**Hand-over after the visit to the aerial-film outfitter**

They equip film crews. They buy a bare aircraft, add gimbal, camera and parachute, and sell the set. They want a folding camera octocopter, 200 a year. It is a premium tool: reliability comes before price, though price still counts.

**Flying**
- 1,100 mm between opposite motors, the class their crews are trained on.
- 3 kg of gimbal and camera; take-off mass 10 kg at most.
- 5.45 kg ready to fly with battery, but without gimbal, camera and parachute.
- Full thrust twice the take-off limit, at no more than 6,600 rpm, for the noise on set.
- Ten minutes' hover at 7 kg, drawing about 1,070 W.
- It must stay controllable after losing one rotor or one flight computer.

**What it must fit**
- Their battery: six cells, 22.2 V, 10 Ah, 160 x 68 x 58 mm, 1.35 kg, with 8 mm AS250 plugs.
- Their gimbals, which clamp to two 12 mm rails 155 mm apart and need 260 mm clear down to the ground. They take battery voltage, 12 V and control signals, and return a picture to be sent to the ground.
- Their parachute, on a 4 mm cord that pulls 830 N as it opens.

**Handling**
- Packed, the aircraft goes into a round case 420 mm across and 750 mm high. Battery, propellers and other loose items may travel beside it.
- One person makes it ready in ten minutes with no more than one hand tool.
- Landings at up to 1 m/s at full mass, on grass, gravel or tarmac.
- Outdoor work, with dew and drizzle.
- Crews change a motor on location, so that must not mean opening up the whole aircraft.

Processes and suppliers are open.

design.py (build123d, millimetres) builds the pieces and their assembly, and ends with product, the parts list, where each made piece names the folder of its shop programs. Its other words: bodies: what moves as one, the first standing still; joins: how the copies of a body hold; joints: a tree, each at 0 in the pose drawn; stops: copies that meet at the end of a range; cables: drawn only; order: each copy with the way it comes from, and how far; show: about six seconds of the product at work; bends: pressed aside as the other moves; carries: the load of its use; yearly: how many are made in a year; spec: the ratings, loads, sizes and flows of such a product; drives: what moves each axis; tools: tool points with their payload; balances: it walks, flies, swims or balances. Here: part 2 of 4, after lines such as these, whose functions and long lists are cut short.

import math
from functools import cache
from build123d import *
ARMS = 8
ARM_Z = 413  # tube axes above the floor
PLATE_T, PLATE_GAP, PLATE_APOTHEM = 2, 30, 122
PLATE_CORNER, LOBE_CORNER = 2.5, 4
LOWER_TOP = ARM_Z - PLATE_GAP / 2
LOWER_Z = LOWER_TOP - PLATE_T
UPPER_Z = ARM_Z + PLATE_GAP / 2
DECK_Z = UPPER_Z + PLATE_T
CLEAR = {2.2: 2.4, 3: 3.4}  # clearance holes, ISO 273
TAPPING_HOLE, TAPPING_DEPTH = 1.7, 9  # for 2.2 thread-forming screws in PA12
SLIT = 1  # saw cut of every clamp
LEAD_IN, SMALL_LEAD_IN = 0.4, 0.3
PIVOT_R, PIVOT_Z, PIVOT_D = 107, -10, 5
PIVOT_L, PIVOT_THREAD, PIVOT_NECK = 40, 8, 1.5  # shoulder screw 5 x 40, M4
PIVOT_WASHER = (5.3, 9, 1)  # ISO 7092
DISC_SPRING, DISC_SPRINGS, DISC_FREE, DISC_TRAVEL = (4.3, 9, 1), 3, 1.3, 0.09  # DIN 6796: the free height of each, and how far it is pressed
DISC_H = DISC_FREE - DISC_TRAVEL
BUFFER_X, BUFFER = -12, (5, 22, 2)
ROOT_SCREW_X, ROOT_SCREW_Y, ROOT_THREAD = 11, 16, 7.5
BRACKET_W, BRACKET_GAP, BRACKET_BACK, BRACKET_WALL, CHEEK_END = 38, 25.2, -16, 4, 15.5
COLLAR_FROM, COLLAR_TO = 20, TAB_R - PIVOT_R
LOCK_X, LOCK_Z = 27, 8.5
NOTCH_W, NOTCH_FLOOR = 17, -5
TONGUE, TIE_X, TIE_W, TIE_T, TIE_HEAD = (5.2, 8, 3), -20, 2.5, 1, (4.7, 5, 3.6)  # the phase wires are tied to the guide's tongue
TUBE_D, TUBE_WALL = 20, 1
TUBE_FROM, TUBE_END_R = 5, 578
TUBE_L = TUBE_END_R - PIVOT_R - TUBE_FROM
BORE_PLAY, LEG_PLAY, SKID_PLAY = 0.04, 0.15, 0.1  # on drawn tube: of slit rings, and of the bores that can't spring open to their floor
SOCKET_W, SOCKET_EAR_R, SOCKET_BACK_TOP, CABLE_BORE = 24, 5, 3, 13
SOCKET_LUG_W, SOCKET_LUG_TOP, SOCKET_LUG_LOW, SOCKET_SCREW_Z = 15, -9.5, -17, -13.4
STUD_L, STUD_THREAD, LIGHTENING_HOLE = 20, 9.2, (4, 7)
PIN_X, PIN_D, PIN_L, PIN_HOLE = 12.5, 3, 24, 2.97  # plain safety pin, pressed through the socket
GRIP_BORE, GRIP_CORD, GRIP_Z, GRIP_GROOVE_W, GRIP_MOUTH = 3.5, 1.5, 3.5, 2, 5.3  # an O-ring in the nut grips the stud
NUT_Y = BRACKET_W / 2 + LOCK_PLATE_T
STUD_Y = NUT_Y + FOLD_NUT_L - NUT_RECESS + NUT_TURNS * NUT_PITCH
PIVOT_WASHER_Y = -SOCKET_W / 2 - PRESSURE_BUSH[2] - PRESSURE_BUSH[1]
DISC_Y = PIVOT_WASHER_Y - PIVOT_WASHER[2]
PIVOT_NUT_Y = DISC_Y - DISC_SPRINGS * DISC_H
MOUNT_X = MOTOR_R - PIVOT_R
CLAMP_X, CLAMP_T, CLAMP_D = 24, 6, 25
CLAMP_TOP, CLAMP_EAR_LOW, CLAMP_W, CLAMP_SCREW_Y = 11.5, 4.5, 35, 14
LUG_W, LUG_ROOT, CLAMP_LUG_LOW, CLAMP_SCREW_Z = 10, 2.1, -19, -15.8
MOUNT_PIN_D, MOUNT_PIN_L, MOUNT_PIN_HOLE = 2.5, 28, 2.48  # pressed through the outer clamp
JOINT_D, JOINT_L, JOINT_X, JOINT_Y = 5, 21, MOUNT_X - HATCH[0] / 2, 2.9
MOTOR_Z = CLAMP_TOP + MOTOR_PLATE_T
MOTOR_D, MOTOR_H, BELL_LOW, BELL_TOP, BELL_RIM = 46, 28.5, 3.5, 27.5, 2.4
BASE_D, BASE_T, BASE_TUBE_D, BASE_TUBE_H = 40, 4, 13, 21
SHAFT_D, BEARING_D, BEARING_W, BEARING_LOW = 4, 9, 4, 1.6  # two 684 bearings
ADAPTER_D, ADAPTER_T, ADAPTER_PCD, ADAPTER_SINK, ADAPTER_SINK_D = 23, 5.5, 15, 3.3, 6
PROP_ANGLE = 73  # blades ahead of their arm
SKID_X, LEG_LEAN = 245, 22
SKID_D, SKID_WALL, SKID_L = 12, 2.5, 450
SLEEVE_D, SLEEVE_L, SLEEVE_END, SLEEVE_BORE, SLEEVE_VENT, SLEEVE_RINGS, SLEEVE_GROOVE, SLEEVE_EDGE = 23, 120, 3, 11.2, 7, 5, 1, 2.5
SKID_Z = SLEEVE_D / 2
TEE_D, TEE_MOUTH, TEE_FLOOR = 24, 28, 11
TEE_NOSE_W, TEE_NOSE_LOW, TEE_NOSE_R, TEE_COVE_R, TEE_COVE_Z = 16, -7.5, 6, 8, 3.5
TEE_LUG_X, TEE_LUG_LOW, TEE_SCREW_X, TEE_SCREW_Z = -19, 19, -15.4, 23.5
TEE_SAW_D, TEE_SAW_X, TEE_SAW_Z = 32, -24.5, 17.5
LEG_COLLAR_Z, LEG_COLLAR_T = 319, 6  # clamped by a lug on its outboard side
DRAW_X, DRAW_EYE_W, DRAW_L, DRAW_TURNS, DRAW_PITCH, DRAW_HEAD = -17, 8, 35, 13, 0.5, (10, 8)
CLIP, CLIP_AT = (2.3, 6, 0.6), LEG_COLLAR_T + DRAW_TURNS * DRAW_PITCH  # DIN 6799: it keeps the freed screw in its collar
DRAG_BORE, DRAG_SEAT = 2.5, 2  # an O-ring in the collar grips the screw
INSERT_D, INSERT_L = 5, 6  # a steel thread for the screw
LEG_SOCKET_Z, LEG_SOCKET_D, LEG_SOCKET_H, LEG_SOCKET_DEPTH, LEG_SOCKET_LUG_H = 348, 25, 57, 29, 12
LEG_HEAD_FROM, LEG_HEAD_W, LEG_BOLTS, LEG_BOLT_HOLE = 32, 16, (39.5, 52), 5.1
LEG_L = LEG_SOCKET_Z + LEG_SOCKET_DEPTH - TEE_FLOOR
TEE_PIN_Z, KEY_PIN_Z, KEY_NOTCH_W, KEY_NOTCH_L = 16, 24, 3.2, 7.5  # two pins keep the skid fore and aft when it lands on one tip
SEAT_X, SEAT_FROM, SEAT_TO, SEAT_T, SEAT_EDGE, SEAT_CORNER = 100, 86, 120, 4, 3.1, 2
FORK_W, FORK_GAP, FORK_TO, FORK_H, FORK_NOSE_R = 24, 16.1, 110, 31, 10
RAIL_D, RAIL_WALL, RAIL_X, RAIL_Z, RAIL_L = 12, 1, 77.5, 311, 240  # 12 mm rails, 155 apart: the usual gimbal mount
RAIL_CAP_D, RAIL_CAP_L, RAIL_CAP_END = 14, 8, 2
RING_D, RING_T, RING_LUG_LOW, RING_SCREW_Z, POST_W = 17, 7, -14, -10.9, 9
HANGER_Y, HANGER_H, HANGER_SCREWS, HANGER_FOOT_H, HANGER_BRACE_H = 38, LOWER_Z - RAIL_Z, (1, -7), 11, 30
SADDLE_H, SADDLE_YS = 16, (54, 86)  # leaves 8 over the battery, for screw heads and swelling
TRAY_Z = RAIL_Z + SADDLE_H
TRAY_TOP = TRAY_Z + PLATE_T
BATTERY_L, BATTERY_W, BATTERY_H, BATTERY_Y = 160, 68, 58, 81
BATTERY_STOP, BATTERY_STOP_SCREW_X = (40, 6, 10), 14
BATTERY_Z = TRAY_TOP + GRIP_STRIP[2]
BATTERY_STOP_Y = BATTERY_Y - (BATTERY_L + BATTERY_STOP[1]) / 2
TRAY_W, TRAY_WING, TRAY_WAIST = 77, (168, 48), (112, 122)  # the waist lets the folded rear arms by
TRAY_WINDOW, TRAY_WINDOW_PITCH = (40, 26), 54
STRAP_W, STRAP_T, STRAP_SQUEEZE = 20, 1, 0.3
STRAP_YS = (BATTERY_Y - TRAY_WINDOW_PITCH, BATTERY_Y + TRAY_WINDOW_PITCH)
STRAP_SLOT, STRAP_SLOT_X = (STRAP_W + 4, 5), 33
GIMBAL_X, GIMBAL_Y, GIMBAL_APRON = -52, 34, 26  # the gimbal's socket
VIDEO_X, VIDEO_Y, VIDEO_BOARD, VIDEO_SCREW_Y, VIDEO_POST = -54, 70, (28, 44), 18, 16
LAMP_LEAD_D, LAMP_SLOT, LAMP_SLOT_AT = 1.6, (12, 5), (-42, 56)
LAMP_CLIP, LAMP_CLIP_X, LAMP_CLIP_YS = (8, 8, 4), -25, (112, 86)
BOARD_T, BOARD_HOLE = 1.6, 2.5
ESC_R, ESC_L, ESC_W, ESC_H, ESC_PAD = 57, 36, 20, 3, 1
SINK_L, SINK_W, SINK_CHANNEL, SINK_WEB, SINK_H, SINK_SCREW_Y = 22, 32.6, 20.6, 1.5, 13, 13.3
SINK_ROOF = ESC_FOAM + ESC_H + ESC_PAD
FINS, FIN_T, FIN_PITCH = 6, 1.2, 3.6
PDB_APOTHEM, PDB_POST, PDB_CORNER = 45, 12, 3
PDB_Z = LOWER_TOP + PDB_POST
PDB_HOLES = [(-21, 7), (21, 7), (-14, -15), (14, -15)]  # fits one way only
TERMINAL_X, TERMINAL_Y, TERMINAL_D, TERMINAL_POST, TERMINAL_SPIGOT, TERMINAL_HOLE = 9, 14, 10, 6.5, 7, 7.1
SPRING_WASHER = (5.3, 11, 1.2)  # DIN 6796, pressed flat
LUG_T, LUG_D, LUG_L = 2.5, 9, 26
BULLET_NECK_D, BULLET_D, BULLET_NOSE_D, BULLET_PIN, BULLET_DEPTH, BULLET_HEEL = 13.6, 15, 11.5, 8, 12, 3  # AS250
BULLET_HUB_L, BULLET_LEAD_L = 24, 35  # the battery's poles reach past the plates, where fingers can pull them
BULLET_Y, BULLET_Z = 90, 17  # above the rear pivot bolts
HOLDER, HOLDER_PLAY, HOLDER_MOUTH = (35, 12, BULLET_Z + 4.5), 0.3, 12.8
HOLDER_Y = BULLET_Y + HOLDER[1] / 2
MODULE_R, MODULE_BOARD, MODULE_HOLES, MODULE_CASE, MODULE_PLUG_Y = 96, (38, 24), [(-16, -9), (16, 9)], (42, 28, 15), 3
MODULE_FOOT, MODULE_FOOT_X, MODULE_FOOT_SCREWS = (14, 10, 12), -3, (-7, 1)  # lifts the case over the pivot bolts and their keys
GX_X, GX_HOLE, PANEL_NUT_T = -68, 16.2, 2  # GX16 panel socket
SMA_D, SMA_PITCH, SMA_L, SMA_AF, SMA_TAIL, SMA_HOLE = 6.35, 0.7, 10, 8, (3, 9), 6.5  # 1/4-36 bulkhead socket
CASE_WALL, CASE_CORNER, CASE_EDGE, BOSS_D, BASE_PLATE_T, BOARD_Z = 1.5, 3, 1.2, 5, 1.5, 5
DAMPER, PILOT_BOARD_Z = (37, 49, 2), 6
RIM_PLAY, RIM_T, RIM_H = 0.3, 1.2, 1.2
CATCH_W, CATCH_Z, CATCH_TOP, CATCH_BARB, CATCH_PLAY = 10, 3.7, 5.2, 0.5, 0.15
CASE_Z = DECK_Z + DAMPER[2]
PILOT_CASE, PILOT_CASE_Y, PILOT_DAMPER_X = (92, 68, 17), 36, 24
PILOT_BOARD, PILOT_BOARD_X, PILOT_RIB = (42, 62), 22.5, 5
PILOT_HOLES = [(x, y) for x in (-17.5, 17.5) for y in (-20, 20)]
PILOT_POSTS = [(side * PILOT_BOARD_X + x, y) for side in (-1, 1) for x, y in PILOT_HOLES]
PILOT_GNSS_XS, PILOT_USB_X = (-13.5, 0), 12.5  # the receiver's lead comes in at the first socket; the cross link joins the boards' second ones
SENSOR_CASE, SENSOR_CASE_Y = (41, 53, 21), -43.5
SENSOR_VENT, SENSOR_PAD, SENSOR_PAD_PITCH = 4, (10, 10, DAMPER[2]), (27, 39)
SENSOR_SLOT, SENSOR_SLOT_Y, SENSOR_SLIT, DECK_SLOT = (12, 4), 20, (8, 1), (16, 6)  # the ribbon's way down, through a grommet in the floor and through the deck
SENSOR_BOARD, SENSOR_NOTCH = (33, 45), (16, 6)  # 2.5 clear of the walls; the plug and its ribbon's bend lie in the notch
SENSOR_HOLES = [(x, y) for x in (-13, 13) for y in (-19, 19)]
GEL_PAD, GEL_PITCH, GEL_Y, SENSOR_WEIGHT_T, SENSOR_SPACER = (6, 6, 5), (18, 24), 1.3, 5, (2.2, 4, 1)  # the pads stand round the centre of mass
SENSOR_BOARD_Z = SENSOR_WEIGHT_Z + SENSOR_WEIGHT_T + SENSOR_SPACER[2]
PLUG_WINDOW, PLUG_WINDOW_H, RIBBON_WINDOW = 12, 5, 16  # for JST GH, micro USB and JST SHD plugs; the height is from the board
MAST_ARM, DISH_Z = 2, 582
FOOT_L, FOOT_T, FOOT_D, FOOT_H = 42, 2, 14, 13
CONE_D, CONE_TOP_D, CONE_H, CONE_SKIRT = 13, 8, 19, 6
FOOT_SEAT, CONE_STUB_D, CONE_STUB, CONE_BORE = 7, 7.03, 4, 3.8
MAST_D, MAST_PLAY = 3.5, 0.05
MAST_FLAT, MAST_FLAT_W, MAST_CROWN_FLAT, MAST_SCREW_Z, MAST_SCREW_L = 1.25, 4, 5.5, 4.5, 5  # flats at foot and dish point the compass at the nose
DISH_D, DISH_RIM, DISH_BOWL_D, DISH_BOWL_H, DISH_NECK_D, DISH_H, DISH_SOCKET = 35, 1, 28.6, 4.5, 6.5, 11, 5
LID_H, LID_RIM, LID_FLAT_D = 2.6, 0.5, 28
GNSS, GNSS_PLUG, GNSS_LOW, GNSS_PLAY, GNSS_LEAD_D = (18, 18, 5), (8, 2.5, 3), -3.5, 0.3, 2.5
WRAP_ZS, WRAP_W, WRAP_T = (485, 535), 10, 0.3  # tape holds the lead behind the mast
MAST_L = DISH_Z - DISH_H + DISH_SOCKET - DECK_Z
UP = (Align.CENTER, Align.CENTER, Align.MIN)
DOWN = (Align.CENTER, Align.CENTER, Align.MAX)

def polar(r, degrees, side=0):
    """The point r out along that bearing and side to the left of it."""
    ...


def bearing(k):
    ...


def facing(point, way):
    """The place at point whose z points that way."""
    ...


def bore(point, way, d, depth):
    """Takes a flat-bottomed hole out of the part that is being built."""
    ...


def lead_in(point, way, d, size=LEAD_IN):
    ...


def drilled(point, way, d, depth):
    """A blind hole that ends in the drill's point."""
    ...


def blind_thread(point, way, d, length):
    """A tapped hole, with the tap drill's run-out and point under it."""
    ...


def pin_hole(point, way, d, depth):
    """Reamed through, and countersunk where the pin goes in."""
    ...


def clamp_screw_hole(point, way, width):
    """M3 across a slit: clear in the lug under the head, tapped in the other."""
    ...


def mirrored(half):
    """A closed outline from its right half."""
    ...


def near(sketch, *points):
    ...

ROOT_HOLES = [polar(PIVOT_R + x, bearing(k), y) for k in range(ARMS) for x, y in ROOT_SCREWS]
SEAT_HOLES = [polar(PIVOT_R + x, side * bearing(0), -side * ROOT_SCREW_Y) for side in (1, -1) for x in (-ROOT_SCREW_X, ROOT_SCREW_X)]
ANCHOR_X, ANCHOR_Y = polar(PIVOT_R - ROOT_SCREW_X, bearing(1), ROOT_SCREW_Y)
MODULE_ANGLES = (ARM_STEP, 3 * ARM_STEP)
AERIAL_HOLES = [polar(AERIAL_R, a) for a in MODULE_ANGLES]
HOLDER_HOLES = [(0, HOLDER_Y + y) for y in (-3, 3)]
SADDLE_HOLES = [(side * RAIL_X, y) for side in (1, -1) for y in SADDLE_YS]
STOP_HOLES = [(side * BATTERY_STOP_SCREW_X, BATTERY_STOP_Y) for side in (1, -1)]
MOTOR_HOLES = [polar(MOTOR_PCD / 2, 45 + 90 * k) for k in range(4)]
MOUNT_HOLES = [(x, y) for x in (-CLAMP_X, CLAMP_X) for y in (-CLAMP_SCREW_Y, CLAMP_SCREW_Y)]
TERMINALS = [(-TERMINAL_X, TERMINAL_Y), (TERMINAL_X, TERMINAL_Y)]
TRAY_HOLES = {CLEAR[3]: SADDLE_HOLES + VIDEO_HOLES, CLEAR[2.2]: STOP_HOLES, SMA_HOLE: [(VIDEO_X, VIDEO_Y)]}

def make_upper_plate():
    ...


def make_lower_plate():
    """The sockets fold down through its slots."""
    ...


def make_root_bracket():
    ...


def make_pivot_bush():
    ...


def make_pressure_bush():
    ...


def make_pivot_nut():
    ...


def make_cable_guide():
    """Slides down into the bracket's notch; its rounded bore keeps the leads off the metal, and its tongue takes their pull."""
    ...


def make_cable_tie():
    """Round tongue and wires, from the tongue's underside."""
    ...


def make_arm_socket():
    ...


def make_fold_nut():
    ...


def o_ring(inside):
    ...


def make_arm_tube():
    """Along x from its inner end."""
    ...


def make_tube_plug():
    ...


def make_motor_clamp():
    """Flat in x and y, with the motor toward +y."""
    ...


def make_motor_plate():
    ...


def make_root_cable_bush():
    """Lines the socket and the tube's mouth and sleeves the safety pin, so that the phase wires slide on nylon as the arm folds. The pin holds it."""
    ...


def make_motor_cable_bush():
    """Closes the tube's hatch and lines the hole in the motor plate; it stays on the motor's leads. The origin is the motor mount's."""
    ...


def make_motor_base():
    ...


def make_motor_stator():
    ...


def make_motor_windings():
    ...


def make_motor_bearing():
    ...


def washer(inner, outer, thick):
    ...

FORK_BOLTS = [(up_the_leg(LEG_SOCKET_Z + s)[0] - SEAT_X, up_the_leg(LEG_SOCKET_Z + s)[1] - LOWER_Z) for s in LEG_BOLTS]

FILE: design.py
def make_leg_seat():
    """Hangs on the lower screws of two root brackets, so that a landing doesn't bend the plate."""
    flank = lambda x: x * math.tan(math.radians(bearing(0))) - (ROOT_SCREW_Y - SEAT_EDGE) / math.cos(math.radians(bearing(0)))
    with BuildPart() as seat:
        with BuildSketch() as flange:
            Polygon(*[(x - SEAT_X, side * flank(x)) for x, side in ((SEAT_FROM, -1), (SEAT_TO, -1), (SEAT_TO, 1), (SEAT_FROM, 1))], align=None)
            fillet(flange.vertices(), SEAT_CORNER)
            with Locations(*[(x - SEAT_X, y) for x, y in SEAT_HOLES]):
                Circle(CLEAR[3] / 2, mode=Mode.SUBTRACT)
        extrude(amount=-SEAT_T)
        with BuildSketch(Plane.XZ) as fork:
            with Locations((SEAT_FROM - SEAT_X, -SEAT_T)):
                Rectangle(FORK_TO - SEAT_FROM, FORK_H - SEAT_T, align=(Align.MIN, Align.MAX))
            fillet(fork.vertices().group_by(Axis.Y)[0], FORK_NOSE_R)
            with Locations(*FORK_BOLTS):
                Circle(LEG_BOLT_HOLE / 2, mode=Mode.SUBTRACT)
        extrude(amount=FORK_W / 2, both=True)
        with Locations((0, 0, -SEAT_T)):
            Box(2 * SEAT_X, FORK_GAP, SEAT_X, align=DOWN, mode=Mode.SUBTRACT)
    return seat.part


def eyed_ring(d):
    """A ring's outline with the draw screw's eye on its inboard side."""
    with BuildSketch() as outline:
        Circle(d / 2)
        with Locations((DRAW_X / 2, 0)):
            SlotCenterToCenter(-DRAW_X, DRAW_EYE_W)
        fillet(outline.vertices().filter_by(lambda v: abs(math.hypot(v.X, v.Y) - d / 2) < 0.01 and v.X < 0), 3.2)
    return outline.sketch


def make_leg_socket():
    """Its mouth is at z = 0."""
    with BuildPart() as socket:
        Cylinder(LEG_SOCKET_D / 2, LEG_SOCKET_H, align=UP)
        extrude(eyed_ring(LEG_SOCKET_D), amount=LEG_SOCKET_LUG_H)
        with Locations(*[(0, side * LEG_HEAD_W, LEG_HEAD_FROM) for side in (1, -1)]):
            Box(2 * LEG_SOCKET_D, LEG_HEAD_W, LEG_SOCKET_H, align=UP, mode=Mode.SUBTRACT)
        bore((0, 0, 0), (0, 0, 1), TUBE_D + LEG_PLAY, LEG_SOCKET_DEPTH)
        lead_in((0, 0, 0), (0, 0, 1), TUBE_D + LEG_PLAY)
        bore((DRAW_X, 0, 0), (0, 0, 1), INSERT_D, LEG_SOCKET_LUG_H)
        pin_hole((LEG_SOCKET_D / 2, 0, KEY_PIN_Z), (-1, 0, 0), PIN_HOLE, LEG_SOCKET_D)
        for z in LEG_BOLTS:
            bore((0, LEG_HEAD_W, z), (0, -1, 0), LEG_BOLT_HOLE, 2 * LEG_HEAD_W)
    return socket.part


def make_leg_collar():
    with BuildPart() as collar:
        with BuildSketch() as outline:
            add(eyed_ring(CLAMP_D))
            Rectangle(-CLAMP_LUG_LOW, LUG_W, align=(Align.MIN, Align.CENTER))
            fillet(near(outline, (CLAMP_D / 2, LUG_W / 2), (CLAMP_D / 2, -LUG_W / 2)), LUG_ROOT)
            fillet(outline.vertices().group_by(Axis.X)[-1], 0.8)
        extrude(amount=LEG_COLLAR_T)
        Hole((TUBE_D + BORE_PLAY) / 2)
        lead_in((0, 0, LEG_COLLAR_T), (0, 0, -1), TUBE_D + BORE_PLAY, SMALL_LEAD_IN)
        lead_in((0, 0, 0), (0, 0, 1), TUBE_D + BORE_PLAY, SMALL_LEAD_IN)
        Box(CLAMP_D, SLIT, LEG_COLLAR_T, align=(Align.MIN, Align.CENTER, Align.MIN), mode=Mode.SUBTRACT)
        bore((DRAW_X, 0, 0), (0, 0, 1), CLEAR[3], LEG_COLLAR_T)
        bore((DRAW_X, 0, 0), (0, 0, 1), DRAG_BORE + 2 * GRIP_CORD, DRAG_SEAT)
        clamp_screw_hole((-CLAMP_SCREW_Z, LUG_W / 2, LEG_COLLAR_T / 2), (0, -1, 0), LUG_W)
    return collar.part


def make_skid_tee():
    nose = TEE_NOSE_W / 2
    with BuildPart() as tee:
        with Locations((0, 0, TEE_NOSE_LOW)):
            Cylinder(TEE_D / 2, TEE_MOUTH - TEE_NOSE_LOW, align=UP)
        with BuildSketch(Plane.XY.offset(TEE_LUG_LOW)) as collar:
            Circle(TEE_D / 2)
            Rectangle(-TEE_LUG_X, LUG_W, align=(Align.MAX, Align.CENTER))
            fillet(near(collar, (-TEE_D / 2, LUG_W / 2), (-TEE_D / 2, -LUG_W / 2)), LUG_ROOT)
        extrude(amount=TEE_MOUTH - TEE_LUG_LOW)
        with BuildSketch(Plane.XZ):  # the nose narrows round the skid
            with Locations((0, -TEE_D / 2 + TEE_COVE_Z)):
                Rectangle(2 * TEE_D, TEE_D)
            with Locations(*[(side * (nose + TEE_COVE_R), TEE_COVE_Z) for side in (1, -1)]):
                Circle(TEE_COVE_R)
            with Locations((0, TEE_NOSE_LOW)):
                RectangleRounded(TEE_NOSE_W, TEE_MOUTH, TEE_NOSE_R, align=(Align.CENTER, Align.MIN), mode=Mode.SUBTRACT)
        extrude(amount=TEE_D, both=True, mode=Mode.SUBTRACT)
        bore((0, 0, TEE_MOUTH), (0, 0, -1), TUBE_D + LEG_PLAY, TEE_MOUTH - TEE_FLOOR)
        lead_in((0, 0, TEE_MOUTH), (0, 0, -1), TUBE_D + LEG_PLAY)
        bore((0, TEE_D, 0), (0, -1, 0), SKID_D + SKID_PLAY, 2 * TEE_D)
        pin_hole((0, TEE_D / 2, TEE_PIN_Z), (0, -1, 0), PIN_HOLE, TEE_D)
        bore((-TEE_D, 0, 0), (1, 0, 0), CLEAR[3], 2 * TEE_D)
        clamp_screw_hole((TEE_SCREW_X, LUG_W / 2, TEE_SCREW_Z), (0, -1, 0), LUG_W)
        with BuildSketch(Plane.XZ):  # the path of the slitting saw
            with Locations((TEE_SAW_X, TEE_SAW_Z + TEE_MOUTH / 2)):
                SlotCenterToCenter(TEE_MOUTH, TEE_SAW_D, rotation=90)
        extrude(amount=SLIT / 2, both=True, mode=Mode.SUBTRACT)
    return tee.part


def plain_tube(d, wall, length):
    with BuildPart() as stock:
        Cylinder(d / 2, length, align=UP)
        Hole(d / 2 - wall)
    return stock.part


def make_leg_tube():
    """Pinned in the tee; the notches at its top go over the socket's pin."""
    with BuildPart() as leg:
        add(plain_tube(TUBE_D, TUBE_WALL, LEG_L))
        bore((0, TUBE_D, TEE_PIN_Z - TEE_FLOOR), (0, -1, 0), CLEAR[PIN_D], 2 * TUBE_D)
        with Locations((0, 0, LEG_L)):
            Box(2 * TUBE_D, KEY_NOTCH_W, KEY_NOTCH_L, align=DOWN, mode=Mode.SUBTRACT)
    return leg.part


def make_skid():
    with BuildPart() as skid:
        with BuildSketch(Plane.XZ):
            Circle(SKID_D / 2)
            Circle(SKID_D / 2 - SKID_WALL, mode=Mode.SUBTRACT)
        extrude(amount=SKID_L / 2, both=True)
        bore((-SKID_D, 0, 0), (1, 0, 0), CLEAR[3], 2 * SKID_D)
    return skid.part


def make_skid_sleeve():
    """Its open end is at z = 0."""
    with BuildPart() as sleeve:
        with BuildSketch(Plane.XZ) as section:
            Polygon((SLEEVE_BORE / 2, 0), (SLEEVE_D / 2, 0), (SLEEVE_D / 2, SLEEVE_L), (SLEEVE_VENT / 2, SLEEVE_L), (SLEEVE_VENT / 2, SLEEVE_L - SLEEVE_END),
                    (SLEEVE_BORE / 2, SLEEVE_L - SLEEVE_END), align=None)
            fillet(section.vertices().group_by(Axis.X)[-1], SLEEVE_EDGE)
            with Locations(*[(SLEEVE_D / 2, SLEEVE_L * k / SLEEVE_RINGS) for k in range(1, SLEEVE_RINGS)]):
                Circle(SLEEVE_GROOVE, mode=Mode.SUBTRACT)
        revolve(axis=Axis.Z)
    return sleeve.part


# ================================================================ rails and tray
def rail_clamp(post, screws):
    """A slit ring for the rail, flat in x and y, under a post of that outline; screws: the tapped holes in the post's top."""
    top = max(y for _, y in post)
    with BuildPart() as clamp:
        with BuildSketch() as outline:
            Polygon(*post, align=None)
            Circle(RING_D / 2)
            Rectangle(LUG_W, -RING_LUG_LOW, align=(Align.CENTER, Align.MAX))
            fillet(outline.vertices().filter_by(lambda v: abs(math.hypot(v.X, v.Y) - RING_D / 2) < 0.01 and v.Y > 1 or 2 * RING_D < v.Y < top - HANGER_FOOT_H - 1), 4.2)
            fillet(near(outline, (LUG_W / 2, -RING_D / 2), (-LUG_W / 2, -RING_D / 2)), LUG_ROOT)
            fillet(outline.vertices().group_by(Axis.Y)[0], 0.8)
            Circle((RAIL_D + BORE_PLAY) / 2, mode=Mode.SUBTRACT)
            Rectangle(SLIT, RING_D, align=(Align.CENTER, Align.MAX), mode=Mode.SUBTRACT)
        extrude(amount=RING_T)
        lead_in((0, 0, RING_T), (0, 0, -1), RAIL_D + BORE_PLAY, SMALL_LEAD_IN)
        lead_in((0, 0, 0), (0, 0, 1), RAIL_D + BORE_PLAY, SMALL_LEAD_IN)
        clamp_screw_hole((LUG_W / 2, RING_SCREW_Z, RING_T / 2), (-1, 0, 0), LUG_W)
        for x in screws:
            blind_thread((x, top, RING_T / 2), (0, -1, 0), 3, ROOT_THREAD)
    return clamp.part


def make_rail_hanger():
    half, heel = POST_W / 2, HANGER_SCREWS[-1] - POST_W / 2
    return rail_clamp([(-half, 0), (half, 0), (half, HANGER_H), (heel, HANGER_H), (heel, HANGER_H - HANGER_FOOT_H), (-half, HANGER_H - HANGER_BRACE_H)], HANGER_SCREWS)


def make_tray_saddle():
    half = POST_W / 2
    return rail_clamp([(-half, 0), (half, 0), (half, SADDLE_H), (-half, SADDLE_H)], [0])


def make_rail():
    return plain_tube(RAIL_D, RAIL_WALL, RAIL_L)


def make_rail_cap():
    with BuildPart() as cap:
        Cylinder(RAIL_CAP_D / 2, RAIL_CAP_END, align=UP)
        Cylinder(RAIL_CAP_D / 2, RAIL_CAP_L - RAIL_CAP_END, align=DOWN)
        fillet(cap.edges().group_by(Axis.Z)[-1], 1.2)
        bore((0, 0, 0), (0, 0, -1), RAIL_D - 0.5, RAIL_CAP_L)
        bore((0, 0, RAIL_CAP_END), (0, 0, -1), RAIL_D / 2, RAIL_CAP_END / 3)
    return cap.part


def make_battery_tray():
    """In the hub's x and y."""
    front, back, wing_y = BATTERY_STOP_Y - BATTERY_STOP[1] / 2, BATTERY_Y + BATTERY_L / 2, sum(SADDLE_YS) / 2
    with BuildPart() as tray:
        with BuildSketch() as outline:
            Polygon(*mirrored([(TRAY_W / 2, front), (TRAY_W / 2, wing_y), (BATTERY_W / 2, wing_y), (BATTERY_W / 2, TRAY_WAIST[0]), (TRAY_W / 2, TRAY_WAIST[1]), (TRAY_W / 2, back)]), align=None)
            with Locations((0, wing_y)):
                Rectangle(*TRAY_WING)
            with Locations((GIMBAL_X - GIMBAL_APRON / 2, GIMBAL_Y - GIMBAL_APRON / 2)):
                Rectangle(2 * GIMBAL_APRON, 2 * GIMBAL_APRON, align=(Align.MIN, Align.MIN))
            fillet(outline.vertices(), LOBE_CORNER)
            with Locations((0, BATTERY_Y)):
                with GridLocations(0, TRAY_WINDOW_PITCH, 1, 3):
                    RectangleRounded(*TRAY_WINDOW, LOBE_CORNER, mode=Mode.SUBTRACT)
            with Locations(*[(side * STRAP_SLOT_X, y) for side in (1, -1) for y in STRAP_YS]):
                SlotOverall(*STRAP_SLOT, rotation=90, mode=Mode.SUBTRACT)
            with Locations(LAMP_SLOT_AT):
                SlotOverall(*LAMP_SLOT, rotation=90, mode=Mode.SUBTRACT)
            with Locations((GIMBAL_X, GIMBAL_Y)):
                Circle(GX_HOLE / 2, mode=Mode.SUBTRACT)
            for d, places in TRAY_HOLES.items():
                with Locations(*places):
                    Circle(d / 2, mode=Mode.SUBTRACT)
        extrude(amount=PLATE_T)
    return tray.part


def make_battery_stop():
    """The pack is pushed home against it, which sets the balance."""
    with BuildPart() as stop:
        Box(*BATTERY_STOP, align=UP)
        fillet(stop.edges().group_by(Axis.Z)[-1] + stop.edges().filter_by(Axis.Z), CASE_EDGE)
        for x, _ in STOP_HOLES:
            bore((x, 0, 0), (0, 0, 1), TAPPING_HOLE, BATTERY_STOP[2] - CASE_WALL)
    return stop.part


def make_video_plate():
    with BuildPart() as plate:
        with BuildSketch():
            RectangleRounded(*VIDEO_BOARD, LOBE_CORNER)
            with Locations((0, -VIDEO_SCREW_Y), (0, VIDEO_SCREW_Y)):
                Circle(CLEAR[3] / 2, mode=Mode.SUBTRACT)
        extrude(amount=PLATE_T)
    return plate.part


def rounded_block(size, corner):
    with BuildPart() as block:
        with BuildSketch():
            RectangleRounded(size[0], size[1], corner)
        extrude(amount=size[2])
    return block.part


def make_battery():
    with BuildPart() as pack:
        Box(BATTERY_W, BATTERY_L, BATTERY_H, align=UP)
        fillet(pack.edges(), 3)
    return pack.part


def make_battery_strap():
    """Round battery and tray, from the tray's underside."""
    high = BATTERY_Z - TRAY_Z + BATTERY_H - STRAP_SQUEEZE
    with BuildPart() as strap:
        with BuildSketch(Plane.XZ):
            with Locations((0, high / 2)):
                RectangleRounded(BATTERY_W + 2 * STRAP_T, high + 2 * STRAP_T, STRAP_T)
                Rectangle(BATTERY_W, high, mode=Mode.SUBTRACT)
        extrude(amount=STRAP_W / 2, both=True)
    return strap.part


# ================================================================ power
def make_speed_controller():
    """Battery leads at -x, phase leads at +x; twelve MOSFETs on top."""
    with BuildPart() as esc:
        with BuildSketch():
            RectangleRounded(ESC_L, ESC_W, 1.5)
        extrude(amount=BOARD_T)
        with Locations((0, 0, BOARD_T)):
            with GridLocations(5.4, 6.2, 4, 3):
                Box(4.8, 5.6, ESC_H - BOARD_T, align=UP)
    return esc.part


def sink_profile():
    """The extrusion's outline, mirrored from the half that runs from the middle of its roof round to the middle of its top."""
    web = SINK_ROOF + SINK_WEB
    half = [(SINK_CHANNEL / 2, SINK_ROOF), (SINK_CHANNEL / 2, 0), (SINK_W / 2, 0), (SINK_W / 2, web)]
    for k in reversed(range(FINS // 2)):
        middle = (k + 0.5) * FIN_PITCH
        half += [(middle + FIN_T / 2, web), (middle + FIN_T / 2, SINK_H), (middle - FIN_T / 2, SINK_H), (middle - FIN_T / 2, web)]
    return mirrored(half)


def make_heat_sink():
    """Straddles its speed controller and squeezes the foam under it by a third."""
    with BuildPart() as sink:
        with BuildSketch(Plane.YZ):
            Polygon(*sink_profile(), align=None)
        extrude(amount=SINK_L / 2, both=True)
        for y in (-SINK_SCREW_Y, SINK_SCREW_Y):
            bore((0, y, 0), (0, 0, 1), 3, SINK_H)
    return sink.part


def make_distribution_board():
    """A flat toward each arm for its controller's plug, and one between for the others."""
    with BuildPart() as board:
        with BuildSketch() as outline:
            RegularPolygon(PDB_APOTHEM, 2 * ARMS, major_radius=False, rotation=bearing(0) / 2)
            fillet(outline.vertices(), PDB_CORNER)
            for d, places in ((3.2, PDB_HOLES), (TERMINAL_HOLE, TERMINALS)):
                with Locations(*places):
                    Circle(d / 2, mode=Mode.SUBTRACT)
        extrude(amount=BOARD_T)
    return board.part


def circuit_board(size, holes):
    with BuildPart() as board:
        with BuildSketch():
            RectangleRounded(*size, 1.5)
            with Locations(*holes):
                Circle(BOARD_HOLE / 2, mode=Mode.SUBTRACT)
        extrude(amount=BOARD_T)
    return board.part


def make_power_module():
    return circuit_board(MODULE_BOARD, MODULE_HOLES)


def make_autopilot_board():
    return circuit_board(PILOT_BOARD, PILOT_HOLES)


def sensor_outline(corner):
    """Of the sensor board and its weight, notched at the front."""
    with BuildSketch() as outline:
        Rectangle(*SENSOR_BOARD)
        with Locations((0, -SENSOR_BOARD[1] / 2)):
            Rectangle(*SENSOR_NOTCH, align=(Align.CENTER, Align.MIN), mode=Mode.SUBTRACT)
        fillet(outline.vertices(), corner)
    return outline.sketch


def make_sensor_board():
    with BuildPart() as board:
        extrude(sensor_outline(1.5), amount=BOARD_T)
        with Locations(*SENSOR_HOLES):
            Hole(BOARD_HOLE / 2)
    return board.part


def make_sensor_weight():
    """The sensor board's seismic mass."""
    with BuildPart() as weight:
        extrude(sensor_outline(PLATE_CORNER), amount=SENSOR_WEIGHT_T)
        with Locations(*SENSOR_HOLES):
            Hole(1)
    return weight.part


def make_terminal_post():
    """From the board's top face."""
    with BuildPart() as post:
        Cylinder(TERMINAL_D / 2, TERMINAL_POST, align=UP)
        Cylinder(TERMINAL_SPIGOT / 2, BOARD_T, align=DOWN)
        Hole(2.5)
    return post.part


def make_ring_terminal():
    with BuildPart() as lug:
        with BuildSketch():
            with Locations((0, LUG_L / 6)):
                SlotCenterToCenter(LUG_L / 3, SPRING_WASHER[1], rotation=90)
        extrude(amount=LUG_T)
        with Locations(facing((0, LUG_L, LUG_D / 2), (0, -1, 0))):
            Cylinder(LUG_D / 2, LUG_L / 2 + 1, align=UP)
        bore((0, LUG_L, LUG_D / 2), (0, -1, 0), 5.8, LUG_L / 2 - 1)
        Hole(SPRING_WASHER[0] / 2)
    return lug.part


def bullet(length, male, neck=0):
    """One pole of the battery connector. The shoulders either side of a neck take the push and pull of plugging."""
    with BuildPart() as pole:
        if neck:
            Cylinder(BULLET_D / 2, BULLET_HEEL, align=DOWN)
        with Locations((0, 0, neck)):
            Cylinder(BULLET_D / 2, length - neck, align=UP)
        Cylinder(BULLET_NECK_D / 2, length, align=UP)
        with Locations((0, 0, length)):
            if male:
                Cylinder(BULLET_NOSE_D / 2 + 0.1, BULLET_DEPTH, align=DOWN, mode=Mode.SUBTRACT)
                Cylinder(BULLET_PIN / 2, BULLET_DEPTH, align=DOWN)
            else:
                Cylinder(BULLET_NOSE_D / 2, BULLET_DEPTH - 0.5, align=UP)
                Cylinder(BULLET_PIN / 2 + 0.03, BULLET_DEPTH, align=UP, mode=Mode.SUBTRACT)
    return pole.part


def make_socket_holder():
    """The poles snap in from above, with their leads made up."""
    seat = BULLET_NECK_D + HOLDER_PLAY
    lip = BULLET_Z + math.sqrt(seat ** 2 - HOLDER_MOUTH ** 2) / 2
    with BuildPart() as holder:
        Box(*HOLDER, align=UP)
        with BuildSketch(Plane.XZ):
            with GridLocations(2 * TERMINAL_X, 0, 2, 1):
                with Locations((0, BULLET_Z)):
                    Circle(seat / 2)
                Polygon(*mirrored([(HOLDER_MOUTH / 2, BULLET_Z), (HOLDER_MOUTH / 2, lip), (seat / 2 + LEAD_IN, HOLDER[2])]), align=None)
        extrude(amount=HOLDER[1], both=True, mode=Mode.SUBTRACT)
        for x, y in HOLDER_HOLES:
            bore((x, y - HOLDER_Y, 0), (0, 0, 1), TAPPING_HOLE, TAPPING_DEPTH)
    return holder.part


def make_aerial_socket():
    """From the plate's top face."""
    with BuildPart() as socket:
        with BuildSketch():
            RegularPolygon(SMA_AF / 2, 6, major_radius=False)
        extrude(amount=PANEL_NUT_T)
        Cylinder(SMA_TAIL[0] / 2, SMA_TAIL[1], align=UP)
        Cylinder(SMA_D / 2, SMA_L, align=DOWN)
    return socket.part


def aerial(d, length):
    with BuildPart() as stub:
        Cylinder(d / 2, length, align=UP)
        fillet(stub.edges().group_by(Axis.Z)[-1], d / 3)
        bore((0, 0, 0), (0, 0, 1), SMA_D, SMA_L / 2)
    return stub.part


def make_lamp_lead_clip():
    """From its adhesive face; the lead runs along y and slips in from the side."""
    with BuildPart() as clip:
        Box(*LAMP_CLIP, align=UP)
        with Locations((-LAMP_LEAD_D / 2, 0, LAMP_CLIP[2] / 2)):
            Box(LAMP_CLIP[0], LAMP_CLIP[1], LAMP_LEAD_D, align=(Align.MIN, Align.CENTER, Align.CENTER), mode=Mode.SUBTRACT)
    return clip.part


# ================================================================ avionics
def catch(wall, play=0):
    """A barb's section in x and z, on the rim inside a cover's wall: a long lead-in above, and 45 degrees below, so that the cover pulls off again."""
    root, tip = wall - math.copysign(RIM_PLAY, wall), wall + math.copysign(CATCH_BARB + play, wall)
    with BuildSketch() as barb:
        Polygon((root, CATCH_Z - RIM_PLAY - CATCH_BARB - play), (tip, CATCH_Z), (root, CATCH_TOP + 2 * play), align=None)
    return barb.sketch


def case_cover(size, board_z, windows, bosses=(), vents=0):
    """An upturned tub on its base. windows: (point on the wall, width), for leads and plugs. Bosses stand on the board; a cover without them snaps on."""
    length, width, top = size
    low, foot = BASE_PLATE_T, board_z + BOARD_T
    with BuildPart() as cover:
        with BuildSketch(Plane.XY.offset(low)):
            RectangleRounded(length, width, CASE_CORNER)
        extrude(amount=top - low)
        fillet(cover.edges().group_by(Axis.Z)[-1], CASE_EDGE)
        with BuildSketch(Plane.XY.offset(low)):
            RectangleRounded(length - 2 * CASE_WALL, width - 2 * CASE_WALL, CASE_CORNER - CASE_WALL)
        extrude(amount=top - low - CASE_WALL, mode=Mode.SUBTRACT)
        for x, y in bosses:
            with Locations((x, y, foot)):
                Cylinder(BOSS_D / 2, top - CASE_WALL / 2 - foot, align=UP)
            bore((x, y, foot), (0, 0, 1), TAPPING_HOLE, top - CASE_WALL - foot)
        if not bosses:
            for side in (1, -1):
                extrude(Plane.XZ * catch(side * (length / 2 - CASE_WALL), CATCH_PLAY), amount=CATCH_W / 2 + RIM_PLAY, both=True, mode=Mode.SUBTRACT)
        for (x, y), wide in windows:
            with Locations((x, y, low)):
                across = (2 * CASE_WALL + 0.2, wide) if abs(x) == length / 2 else (wide, 2 * CASE_WALL + 0.2)
                Box(*across, foot + PLUG_WINDOW_H - low, align=UP, mode=Mode.SUBTRACT)
        if vents:
            with BuildSketch(Plane.XY.offset(top)):
                with GridLocations(4, 0, vents, 1):
                    SlotOverall(width / 2, 2, rotation=90)
            extrude(amount=-CASE_WALL, mode=Mode.SUBTRACT)
    return cover.part


def case_base(size, posts=(), high=0, hole=0, catches=True):
    """The floor under a cover, with a rim that locates it; the board's posts are that high, with that hole."""
    rim = [side - 2 * (CASE_WALL + RIM_PLAY) for side in size[:2]]
    with BuildPart() as base:
        with BuildSketch():
            RectangleRounded(size[0], size[1], CASE_CORNER)
        extrude(amount=BASE_PLATE_T)
        with BuildSketch(Plane.XY.offset(BASE_PLATE_T)):
            RectangleRounded(*rim, CASE_CORNER - CASE_WALL)
            RectangleRounded(rim[0] - 2 * RIM_T, rim[1] - 2 * RIM_T, 0.5, mode=Mode.SUBTRACT)
        extrude(amount=RIM_H)
        if catches:
            for side in (1, -1):
                with Locations((side * (rim[0] - RIM_T) / 2, 0, 0)):
                    Box(RIM_T, CATCH_W, CATCH_TOP, align=UP)
                extrude(Plane.XZ * catch(side * (size[0] / 2 - CASE_WALL)), amount=CATCH_W / 2, both=True)
        if posts:
            with Locations(*posts):
                Cylinder(BOSS_D / 2, high, align=UP)
                Cylinder(hole / 2, high, align=UP, mode=Mode.SUBTRACT)
    return base.part

def make_autopilot_cover():
    """A rib between the boards stiffens the post between the rear windows."""
    edge, plugs, rib_low = PILOT_CASE[1] / 2, PILOT_USB_X - PILOT_GNSS_XS[0] + PLUG_WINDOW, BASE_PLATE_T + RIM_H + RIM_PLAY
    tub = case_cover(PILOT_CASE, PILOT_BOARD_Z, [window for x in (-PILOT_BOARD_X, PILOT_BOARD_X) for window in (((x, -edge), RIBBON_WINDOW), ((x, edge), plugs))])
    with BuildPart() as cover:
        add(tub)
        with Locations((0, edge - CASE_WALL, rib_low)):
            Box(CASE_WALL, PILOT_RIB, PILOT_CASE[2] - CASE_WALL - rib_low, align=(Align.CENTER, Align.MAX, Align.MIN))
    return cover.part


def make_autopilot_base():
    return case_base(PILOT_CASE, PILOT_POSTS, PILOT_BOARD_Z, TAPPING_HOLE)


def make_sensor_cover():
    return case_cover(SENSOR_CASE, SENSOR_BOARD_Z, windows=[])


def make_sensor_base():
    with BuildPart() as base:
        add(case_base(SENSOR_CASE))
        with BuildSketch():
            Circle(SENSOR_VENT / 2)
            with Locations((0, SENSOR_SLOT_Y)):
                RectangleRounded(*SENSOR_SLOT, CASE_EDGE)
        extrude(amount=BASE_PLATE_T, mode=Mode.SUBTRACT)
    return base.part


def make_module_cover():
    return case_cover(MODULE_CASE, BOARD_Z, [((-MODULE_CASE[0] / 2, MODULE_PLUG_Y), 14)], MODULE_HOLES, vents=6)


def make_module_base():
    with BuildPart() as base:
        add(case_base(MODULE_CASE, MODULE_HOLES, BOARD_Z, CLEAR[2.2], catches=False))
        with BuildSketch():
            with Locations((MODULE_FOOT_X, 0)):
                RectangleRounded(*MODULE_FOOT[:2], CASE_CORNER)
        extrude(amount=-MODULE_FOOT[2])
        for x in MODULE_FOOT_SCREWS:
            bore((x, 0, -MODULE_FOOT[2]), (0, 0, 1), TAPPING_HOLE, TAPPING_DEPTH)
    return base.part


def make_mast_foot():
    """Stands on the two outer screws of a root bracket; its set screw bears on the mast's flat."""
    with BuildPart() as foot:
        with BuildSketch():
            SlotOverall(FOOT_L, FOOT_D, rotation=90)
            with Locations((0, -ROOT_SCREW_Y), (0, ROOT_SCREW_Y)):
                Circle(CLEAR[3] / 2, mode=Mode.SUBTRACT)
        extrude(amount=FOOT_T)
        Cylinder(FOOT_D / 2, FOOT_H, align=UP)
        drilled((0, 0, FOOT_H), (0, 0, -1), FOOT_SEAT, CONE_STUB + 1)
        bore((0, 0, 0), (0, 0, 1), MAST_D + MAST_PLAY, FOOT_H)
        bore((FOOT_D / 2, 0, MAST_SCREW_Z), (-1, 0, 0), 3, FOOT_D / 2)
    return foot.part


def make_mast_cone():
    """Pressed into the foot."""
    with BuildPart() as cone:
        with BuildSketch(Plane.XZ):
            r = CONE_STUB_D / 2
            Polygon((CONE_BORE / 2, -CONE_STUB), (r - LEAD_IN, -CONE_STUB), (r, LEAD_IN - CONE_STUB), (r, 0), (CONE_D / 2, 0), (CONE_D / 2, CONE_SKIRT), (CONE_TOP_D / 2, CONE_H),
                    (CONE_BORE / 2, CONE_H), align=None)
        revolve(axis=Axis.Z)
    return cone.part


def make_mast():
    with BuildPart() as rod:
        Cylinder(MAST_D / 2, MAST_L, align=UP)
        for z, wide in ((MAST_SCREW_Z, MAST_FLAT_W), (MAST_L, 2 * MAST_CROWN_FLAT)):
            with Locations((MAST_FLAT, 0, z)):
                Box(MAST_D, MAST_D, wide, align=(Align.MIN, Align.CENTER, Align.CENTER), mode=Mode.SUBTRACT)
    return rod.part


def make_antenna_dish():
    """From its top face down, the nose toward -y. The module fits only with its plug aft, and its lead drops into the open slot."""
    play = GNSS_PLAY / 2
    with BuildPart() as dish:
        with BuildSketch(Plane.XZ):
            Polygon((0, 0), (0, -DISH_H), (DISH_NECK_D / 2, -DISH_H), (DISH_NECK_D / 2 + 1.5, -DISH_BOWL_H), (DISH_BOWL_D / 2, -DISH_BOWL_H), (DISH_D / 2, -DISH_RIM), (DISH_D / 2, 0), align=None)
        revolve(axis=Axis.Z)
        with BuildSketch():
            Rectangle(GNSS[0] + 2 * GNSS_PLAY, GNSS[1] + 2 * GNSS_PLAY)
            Rectangle(GNSS_PLUG[0] + 2 * GNSS_PLAY, GNSS[1] / 2 + GNSS_PLUG[1] + GNSS_PLAY, align=(Align.CENTER, Align.MIN))
        extrude(amount=GNSS_LOW, mode=Mode.SUBTRACT)
        with Locations((0, GNSS[1] / 2, 0)):
            Box(GNSS_LEAD_D + 2 * GNSS_PLAY, DISH_D / 2, DISH_H, align=(Align.CENTER, Align.MIN, Align.MAX), mode=Mode.SUBTRACT)
        with BuildSketch(Plane.XY.offset(-DISH_H)):
            Circle(MAST_D / 2 + play)
            with Locations(polar(MAST_FLAT + play / 3 + MAST_D / 2, bearing(MAST_ARM))):
                Rectangle(MAST_D, 2 * MAST_D, rotation=bearing(MAST_ARM), mode=Mode.SUBTRACT)
        extrude(amount=DISH_SOCKET, mode=Mode.SUBTRACT)
    return dish.part


def make_antenna_lid():
    with BuildPart() as lid:
        with BuildSketch(Plane.XZ) as section:
            Polygon((0, 0), (DISH_D / 2, 0), (DISH_D / 2, LID_RIM), (LID_FLAT_D / 2, LID_H), (0, LID_H), align=None)
            fillet(near(section, (LID_FLAT_D / 2, LID_H)), CASE_CORNER)
        revolve(axis=Axis.Z)
        Box(GNSS[0] + 2 * GNSS_PLAY, GNSS[1] + 2 * GNSS_PLAY, GNSS_LOW + GNSS[2] + GNSS_PLAY, align=UP, mode=Mode.SUBTRACT)
    return lid.part


def make_gnss_module():
    with BuildPart() as module:
        Box(*GNSS, align=UP)
        with Locations((0, GNSS[1] / 2, 0)):
            Box(*GNSS_PLUG, align=(Align.CENTER, Align.MIN, Align.MIN))
    return module.part


def make_lead_wrap():
    """Round the mast and the lead behind it."""
    with BuildPart() as wrap:
        with BuildSketch():
            with Locations((0, GNSS_LEAD_D / 2)):
                SlotCenterToCenter(GNSS_LEAD_D, MAST_D + 2 * WRAP_T, rotation=90)
                SlotCenterToCenter(GNSS_LEAD_D, MAST_D, rotation=90, mode=Mode.SUBTRACT)
        extrude(amount=WRAP_W)
    return wrap.part


def disc(d, thick):
    with BuildPart() as plain:
        Cylinder(d / 2, thick, align=UP)
    return plain.part


# ================================================================ GX16-8 connector (bought)
GX_D, GX_FRONT, GX_FLANGE_D, GX_FLANGE_T, GX_BACK, GX_CUPS, GX_INSIDE, GX_NUT_AF = 16, 11.5, 19, 2.5, 7.5, 4.5, 13.2, 18
GX_PLUG_D, GX_PLUG_L, GX_RING_FROM, GX_RING_TO, GX_TAIL_D = 17, 40, 4.5, 15, 11


def make_multipin_socket():
    with BuildPart() as shell:
        Cylinder(GX_D / 2, GX_FRONT, align=UP)
        Cylinder(GX_D / 2, GX_BACK, align=DOWN)
        Cylinder(GX_FLANGE_D / 2, GX_FLANGE_T, align=DOWN)
        bore((0, 0, 1), (0, 0, 1), GX_INSIDE, GX_FRONT)
        with Locations((0, 0, -GX_BACK)):
            Cylinder(0.5, GX_CUPS, align=DOWN)
            with PolarLocations(3.8, 7):
                Cylinder(0.5, GX_CUPS, align=DOWN)
    return shell.part


def panel_nut(d, flats):
    with BuildPart() as nut:
        with BuildSketch():
            RegularPolygon(flats / 2, 6, major_radius=False)
            Circle(d / 2, mode=Mode.SUBTRACT)
        extrude(amount=PANEL_NUT_T)
    return nut.part


def make_multipin_plug():
    """Mated, in the socket's coordinates."""
    with BuildPart() as plug:
        with BuildSketch(Plane.XZ):
            Polygon((0, 1), (GX_INSIDE / 2 - 0.15, 1), (GX_INSIDE / 2 - 0.15, GX_FRONT), (GX_D / 2, GX_FRONT), (GX_D / 2, GX_RING_FROM), (GX_FLANGE_D / 2, GX_RING_FROM),
                    (GX_FLANGE_D / 2, GX_RING_TO), (GX_PLUG_D / 2, GX_RING_TO), (GX_PLUG_D / 2, GX_PLUG_L - 11), (GX_TAIL_D / 2, GX_PLUG_L - 8), (GX_TAIL_D / 2, GX_PLUG_L),
                    (0, GX_PLUG_L), align=None)
        revolve(axis=Axis.Z)
    return plug.part


# ================================================================ fasteners (bought)
def screw(d, length, head_d, head_h, key, dome=0):
    """A socket screw; dome: the flat on top of a button head."""
    with BuildPart() as part:
        with BuildSketch(Plane.XZ):
            with BuildLine():
                rim, crown = (head_d / 2, 0.15 * head_h if dome else 0.9 * head_h), (dome / 2 or 0.45 * head_d, head_h)
                Polyline(crown, (0, head_h), (0, -length), (0.38 * d, -length), (d / 2, 0.12 * d - length), (d / 2, 0), (head_d / 2, 0), rim)
                RadiusArc(rim, crown, -0.6 * head_d) if dome else Line(rim, crown)
            make_face()
        revolve(axis=Axis.Z)
        with BuildSketch(Plane.XY.offset(head_h)):
            RegularPolygon(key / 2, 6, major_radius=False)
        extrude(amount=-0.55 * head_h, mode=Mode.SUBTRACT)
    return part.part


@cache
def button_screw(d, length):
    head_d, head_h, key = {3: (5.7, 1.65, 2), 4: (7.6, 2.2, 2.5), 5: (9.5, 2.75, 3)}[d]  # ISO 7380
    return screw(d, length, head_d, head_h, key, dome=1.25 * key)


@cache
def cap_screw(d, length):
    return screw(d, length, *{2: (3.8, 2, 1.5), 3: (5.5, 3, 2.5), 5: (8.5, 5, 4)}[d])  # ISO 4762


@cache
def tapping_screw(d, length):
    head_d, head_h = 1.9 * d, 0.83 * d
    with BuildPart() as part:
        with BuildSketch(Plane.XZ):
            Polygon((0, -length), (0.2, -length), (d / 2, 0.8 * d - length), (d / 2, 0), (head_d / 2, 0), (head_d / 2, 0.58 * head_h), (head_d / 3, head_h), (0, head_h), align=None)
        revolve(axis=Axis.Z)
        with Locations((0, 0, head_h)):
            with PolarLocations(0, 2, 0, 180):
                Box(d, 0.22 * d, head_h / 2, align=DOWN, mode=Mode.SUBTRACT)
    return part.part


@cache
def lock_nut(d):
    flats, body, high = {3: (5.5, 2.4, 4), 5: (8, 4.7, 6.2)}[d]  # ISO 7040
    with BuildPart() as nut:
        with BuildSketch():
            RegularPolygon(flats / 2, 6, major_radius=False)
        extrude(amount=body)
        with Locations((0, 0, body)):
            Cone(0.47 * flats, 0.4 * flats, high - body, align=UP)
        Hole(d / 2)
    return nut.part


def hexagon(d, flats, length):
    """A plain nut or a standoff."""
    with BuildPart() as post:
        Cylinder(0.59 * flats, length, align=UP)
        chamfer(post.edges().filter_by(GeomType.CIRCLE), 0.08 * flats)
        with BuildSketch():
            RegularPolygon(flats / 2, 6, major_radius=False, rotation=30)
        extrude(amount=length, mode=Mode.INTERSECT)
        Hole(d / 2)
    return post.part


def make_pivot_bolt():
    with BuildPart() as bolt:
        add(screw(4, PIVOT_L + PIVOT_THREAD, 9, 4, 2.5))
        Cylinder(PIVOT_D / 2 - 0.01, PIVOT_L, align=DOWN)
        with Locations((0, 0, -PIVOT_L)):
            Cylinder(2, PIVOT_NECK, align=DOWN, mode=Mode.SUBTRACT)
            Cylinder(1.5, PIVOT_NECK, align=DOWN)
    return bolt.part


def make_disc_spring():
    """As fitted, standing on its outer edge."""
    inner, outer, thick = DISC_SPRING
    with BuildPart() as spring:
        with BuildSketch(Plane.XZ):
            Polygon((outer / 2, 0), (outer / 2, thick), (inner / 2, DISC_H), (inner / 2, DISC_H - thick), align=None)
        revolve(axis=Axis.Z)
    return spring.part


def make_draw_screw():
    with BuildPart() as thumb:
        Cylinder(DRAW_HEAD[0] / 2, DRAW_HEAD[1], align=UP)
        Cylinder(1.5, DRAW_L, align=DOWN)
        ends = thumb.edges().filter_by(GeomType.CIRCLE).group_by(Axis.Z)
        chamfer(ends[0] + ends[-1], LEAD_IN)
        with Locations((0, 0, -CLIP_AT)):
            Cylinder(1.5, CLIP[2] + 0.04, align=DOWN, mode=Mode.SUBTRACT)
            Cylinder(CLIP[0] / 2, CLIP[2] + 0.04, align=DOWN)
    return thumb.part


def make_clip():
    with BuildPart() as clip:
        add(washer(*CLIP))
        Box(CLIP[1], 0.84 * CLIP[0], CLIP[2], align=(Align.MIN, Align.CENTER, Align.MIN), mode=Mode.SUBTRACT)
    return clip.part


def make_mast_screw():
    with BuildPart() as grub:
        Cylinder(1.5, MAST_SCREW_L, align=DOWN)
        chamfer(grub.edges().group_by(Axis.Z)[0], 0.35)
        with BuildSketch():
            RegularPolygon(0.75, 6, major_radius=False)
        extrude(amount=-2, mode=Mode.SUBTRACT)
    return grub.part


def cross_pin(d=PIN_D, length=PIN_L):
    with BuildPart() as pin:
        Cylinder(d / 2, length, align=UP)
        chamfer(pin.edges().filter_by(GeomType.CIRCLE), d / 10)
    return pin.part


# ================================================================ places
X, Y, Z = Vector(1, 0, 0), Vector(0, 1, 0), Vector(0, 0, 1)
EIGHT = range(ARMS)
rays = [Rot(0, 0, bearing(k)) for k in EIGHT]
roots = [ray * Pos(PIVOT_R, 0, ARM_Z) for ray in rays]
mounts = [root * Pos(MOUNT_X, 0, 0) for root in roots]
motors = [mount * Pos(0, 0, MOTOR_Z) for mount in mounts]
rotors = [motor * Rot(0, 0, PROP_ANGLE) for motor in motors]
seats = [rotor * Pos(0, 0, MOTOR_H + ADAPTER_T) for rotor in rotors]
escs = [ray * Pos(ESC_R, 0, LOWER_TOP) for ray in rays]
sides = [Rot(0, 0, 0), Rot(0, 0, 180)]
legs = [side * Pos(SKID_X, 0, SKID_Z) * Rot(0, -LEG_LEAN, 0) for side in sides]
hangers = [side * Pos(RAIL_X, y + RING_T / 2, RAIL_Z) * Rot(90, 0, 0) for side in sides for y in (-HANGER_Y, HANGER_Y)]
saddles = [Pos(x, y, RAIL_Z) * Rot(0, 0, 180 * (x < 0)) * Pos(0, RING_T / 2, 0) * Rot(90, 0, 0) for x, y in SADDLE_HOLES]
clamps = [mount * Pos(x - CLAMP_T / 2, 0, 0) * Plane.YZ.location for mount in mounts for x in (-CLAMP_X, CLAMP_X)]
modules = [Rot(0, 0, a) * Pos(MODULE_R, 0, LOWER_TOP + MODULE_FOOT[2]) for a in MODULE_ANGLES]
autopilot, sensor = Pos(0, PILOT_CASE_Y, CASE_Z), Pos(0, SENSOR_CASE_Y, CASE_Z)
poles = [Pos(x, BULLET_Y, LOWER_TOP + BULLET_Z) * Rot(-90, 0, 0) for x, _ in TERMINALS]  # plus, minus
mated = Pos(0, 0, BULLET_HUB_L + BULLET_LEAD_L) * Rot(180, 0, 0)
mast = rays[MAST_ARM] * Pos(PIVOT_R + ROOT_SCREW_X, 0, 0)
dish = Pos(*tuple(mast.position)[:2], DISH_Z)
multipins = [Pos(GX_X, 0, LOWER_TOP) * Rot(180, 0, 0), Pos(GIMBAL_X, GIMBAL_Y, TRAY_TOP) * Rot(180, 0, 0)]  # from the hub, and to the gimbal
draws = [leg * facing((DRAW_X, 0, LEG_COLLAR_Z), -Z) for leg in legs]
PHASES = (-1, 0, 1)
JOINT_LOW = -math.sqrt((TUBE_D / 2 - TUBE_WALL - JOINT_D / 2) ** 2 - JOINT_Y ** 2)  # they hang on their leads: two on the tube's floor, the third over them
JOINTS = [Vector(JOINT_X, i * JOINT_Y, JOINT_LOW if i else JOINT_LOW + JOINT_D) for i in PHASES]
GEL_PLACES = [(x * GEL_PITCH[0] / 2, GEL_Y + y * GEL_PITCH[1] / 2) for x in (-1, 1) for y in (-1, 1)]
SENSOR_PAD_PLACES = [(x * SENSOR_PAD_PITCH[0] / 2, SENSOR_CASE_Y + y * SENSOR_PAD_PITCH[1] / 2) for x in (-1, 1) for y in (-1, 1)]
PDB_TOP = PDB_Z + BOARD_T
LUG_Z = PDB_TOP + TERMINAL_POST
VIDEO_Z = TRAY_TOP + VIDEO_POST
is_seat_hole = lambda x, y: any(math.dist((abs(x), y), hole) < 0.1 for hole in SEAT_HOLES)
is_mast_hole = lambda x, y: math.dist((x, y), tuple(mast.position)[:2]) < ROOT_SCREW_Y + 0.1
is_anchor_hole = lambda x, y: math.dist((abs(x), y), (ANCHOR_X, ANCHOR_Y)) < 0.1
above = lambda places, z: [Pos(x, y, z) for x, y in places]
below = lambda places, z: [Pos(x, y, z) * Rot(180, 0, 0) for x, y in places]
aerial_seats = above(AERIAL_HOLES, LOWER_TOP) + above([(VIDEO_X, VIDEO_Y)], TRAY_TOP)  # receiver, data link, video


def copies(shape, places):
    return [place * shape for place in places]


def each(frames, *places):
    return [frame * place for frame in frames for place in places]


if __name__ == "__main__":
    assembly = Compound(children=[
        Pos(0, 0, LOWER_Z) * make_lower_plate(),  # Lower plate-1
        Pos(0, 0, UPPER_Z) * make_upper_plate(),  # Upper plate-1
        *copies(make_root_bracket(), roots),  # Root bracket
        *copies(button_screw(3, 8), above([h for h in ROOT_HOLES if not is_mast_hole(*h) and not is_anchor_hole(*h)], DECK_Z)),  # Upper plate screw, thread lock
        *copies(button_screw(3, 8), below([h for h in ROOT_HOLES if not is_seat_hole(*h)], LOWER_Z)),  # Lower plate screw, thread lock
        *copies(make_cable_guide(), each(roots, Pos(BRACKET_BACK + BRACKET_WALL / 2, 0, NOTCH_FLOOR))),  # Cable guide
        *copies(make_cable_tie(), each(roots, Pos(TIE_X, 0, NOTCH_FLOOR))),  # Cable tie
        *copies(rounded_block(BUFFER, 1), each(roots, *below([(BUFFER_X, 0)], LOWER_Z - ARM_Z))),  # Fold buffer
        *copies(make_pivot_bush(), each(roots, facing((0, SOCKET_W / 2, PIVOT_Z), Y))),  # Pivot bush
        *copies(make_pressure_bush(), each(roots, facing((0, -SOCKET_W / 2, PIVOT_Z), -Y))),  # Pressure bush
        *copies(make_pivot_bolt(), each(roots, facing((0, BRACKET_W / 2, PIVOT_Z), Y))),  # Pivot bolt
        *copies(washer(*PIVOT_WASHER), each(roots, facing((0, PIVOT_WASHER_Y, PIVOT_Z), -Y))),  # Pivot washer
        *copies(make_disc_spring(), each(roots, *[facing((0, DISC_Y - (i + i % 2) * DISC_H, PIVOT_Z), Y if i % 2 else -Y) for i in range(DISC_SPRINGS)])),  # Pivot disc spring
        *copies(make_pivot_nut(), each(roots, Pos(0, PIVOT_NUT_Y, PIVOT_Z) * Plane.XZ.location)),  # Pivot nut, thread lock
        *copies(make_arm_socket(), roots),  # Arm socket
        *copies(make_root_cable_bush(), roots),  # Root cable bush
        *copies(cap_screw(3, 14), each(roots, facing(((COLLAR_FROM + COLLAR_TO) / 2, SOCKET_LUG_W / 2, SOCKET_SCREW_Z), Y))),  # Socket clamp screw, thread lock
        *copies(cross_pin(), each(roots, facing((PIN_X, -PIN_L / 2, 0), Y))),  # Safety pin
        *copies(button_screw(4, STUD_L), each(roots, facing((LOCK_X, STUD_Y, LOCK_Z), Y))),  # Fold stud, thread lock
        *copies(make_fold_nut(), each(roots, facing((LOCK_X, NUT_Y, LOCK_Z), Y))),  # Fold nut
        *copies(o_ring(GRIP_BORE), each(roots, facing((LOCK_X, NUT_Y + GRIP_Z, LOCK_Z), Y))),  # Fold nut locking ring
        *copies(make_arm_tube(), each(roots, Pos(TUBE_FROM, 0, 0))),  # Arm tube
        *copies(disc(JOINT_D, JOINT_L), each(roots, *[facing(at, X) for at in JOINTS])),  # Phase connector
        *copies(make_tube_plug(), each(roots, facing((TUBE_FROM + TUBE_L, 0, 0), X))),  # Tube plug
        *copies(make_motor_clamp(), clamps),  # Motor clamp
        *copies(button_screw(3, 10), each(clamps, facing((LUG_W / 2, CLAMP_SCREW_Z, CLAMP_T / 2), X))),  # Motor clamp screw, thread lock
        *copies(cross_pin(MOUNT_PIN_D, MOUNT_PIN_L), each(mounts, facing((CLAMP_X, -MOUNT_PIN_L / 2, 0), Y))),  # Mount pin
        *copies(make_motor_plate(), each(mounts, Pos(0, 0, CLAMP_TOP))),  # Motor plate
        *copies(make_motor_cable_bush(), mounts),  # Motor cable bush
        *copies(cap_screw(3, 8), each(mounts, *above(MOUNT_HOLES, MOTOR_Z))),  # Motor plate screw, thread lock
        *copies(button_screw(3, 6), each(mounts, *below(MOTOR_HOLES, CLAMP_TOP))),  # Motor screw, thread lock
        *copies(make_motor_base(), motors),  # Motor base
        *copies(make_motor_stator(), motors),  # Motor stator
        *copies(make_motor_windings(), motors),  # Motor windings
        *copies(make_motor_bearing(), each(motors, Pos(0, 0, BEARING_LOW), Pos(0, 0, BASE_TUBE_H - BEARING_W))),  # Motor bearing
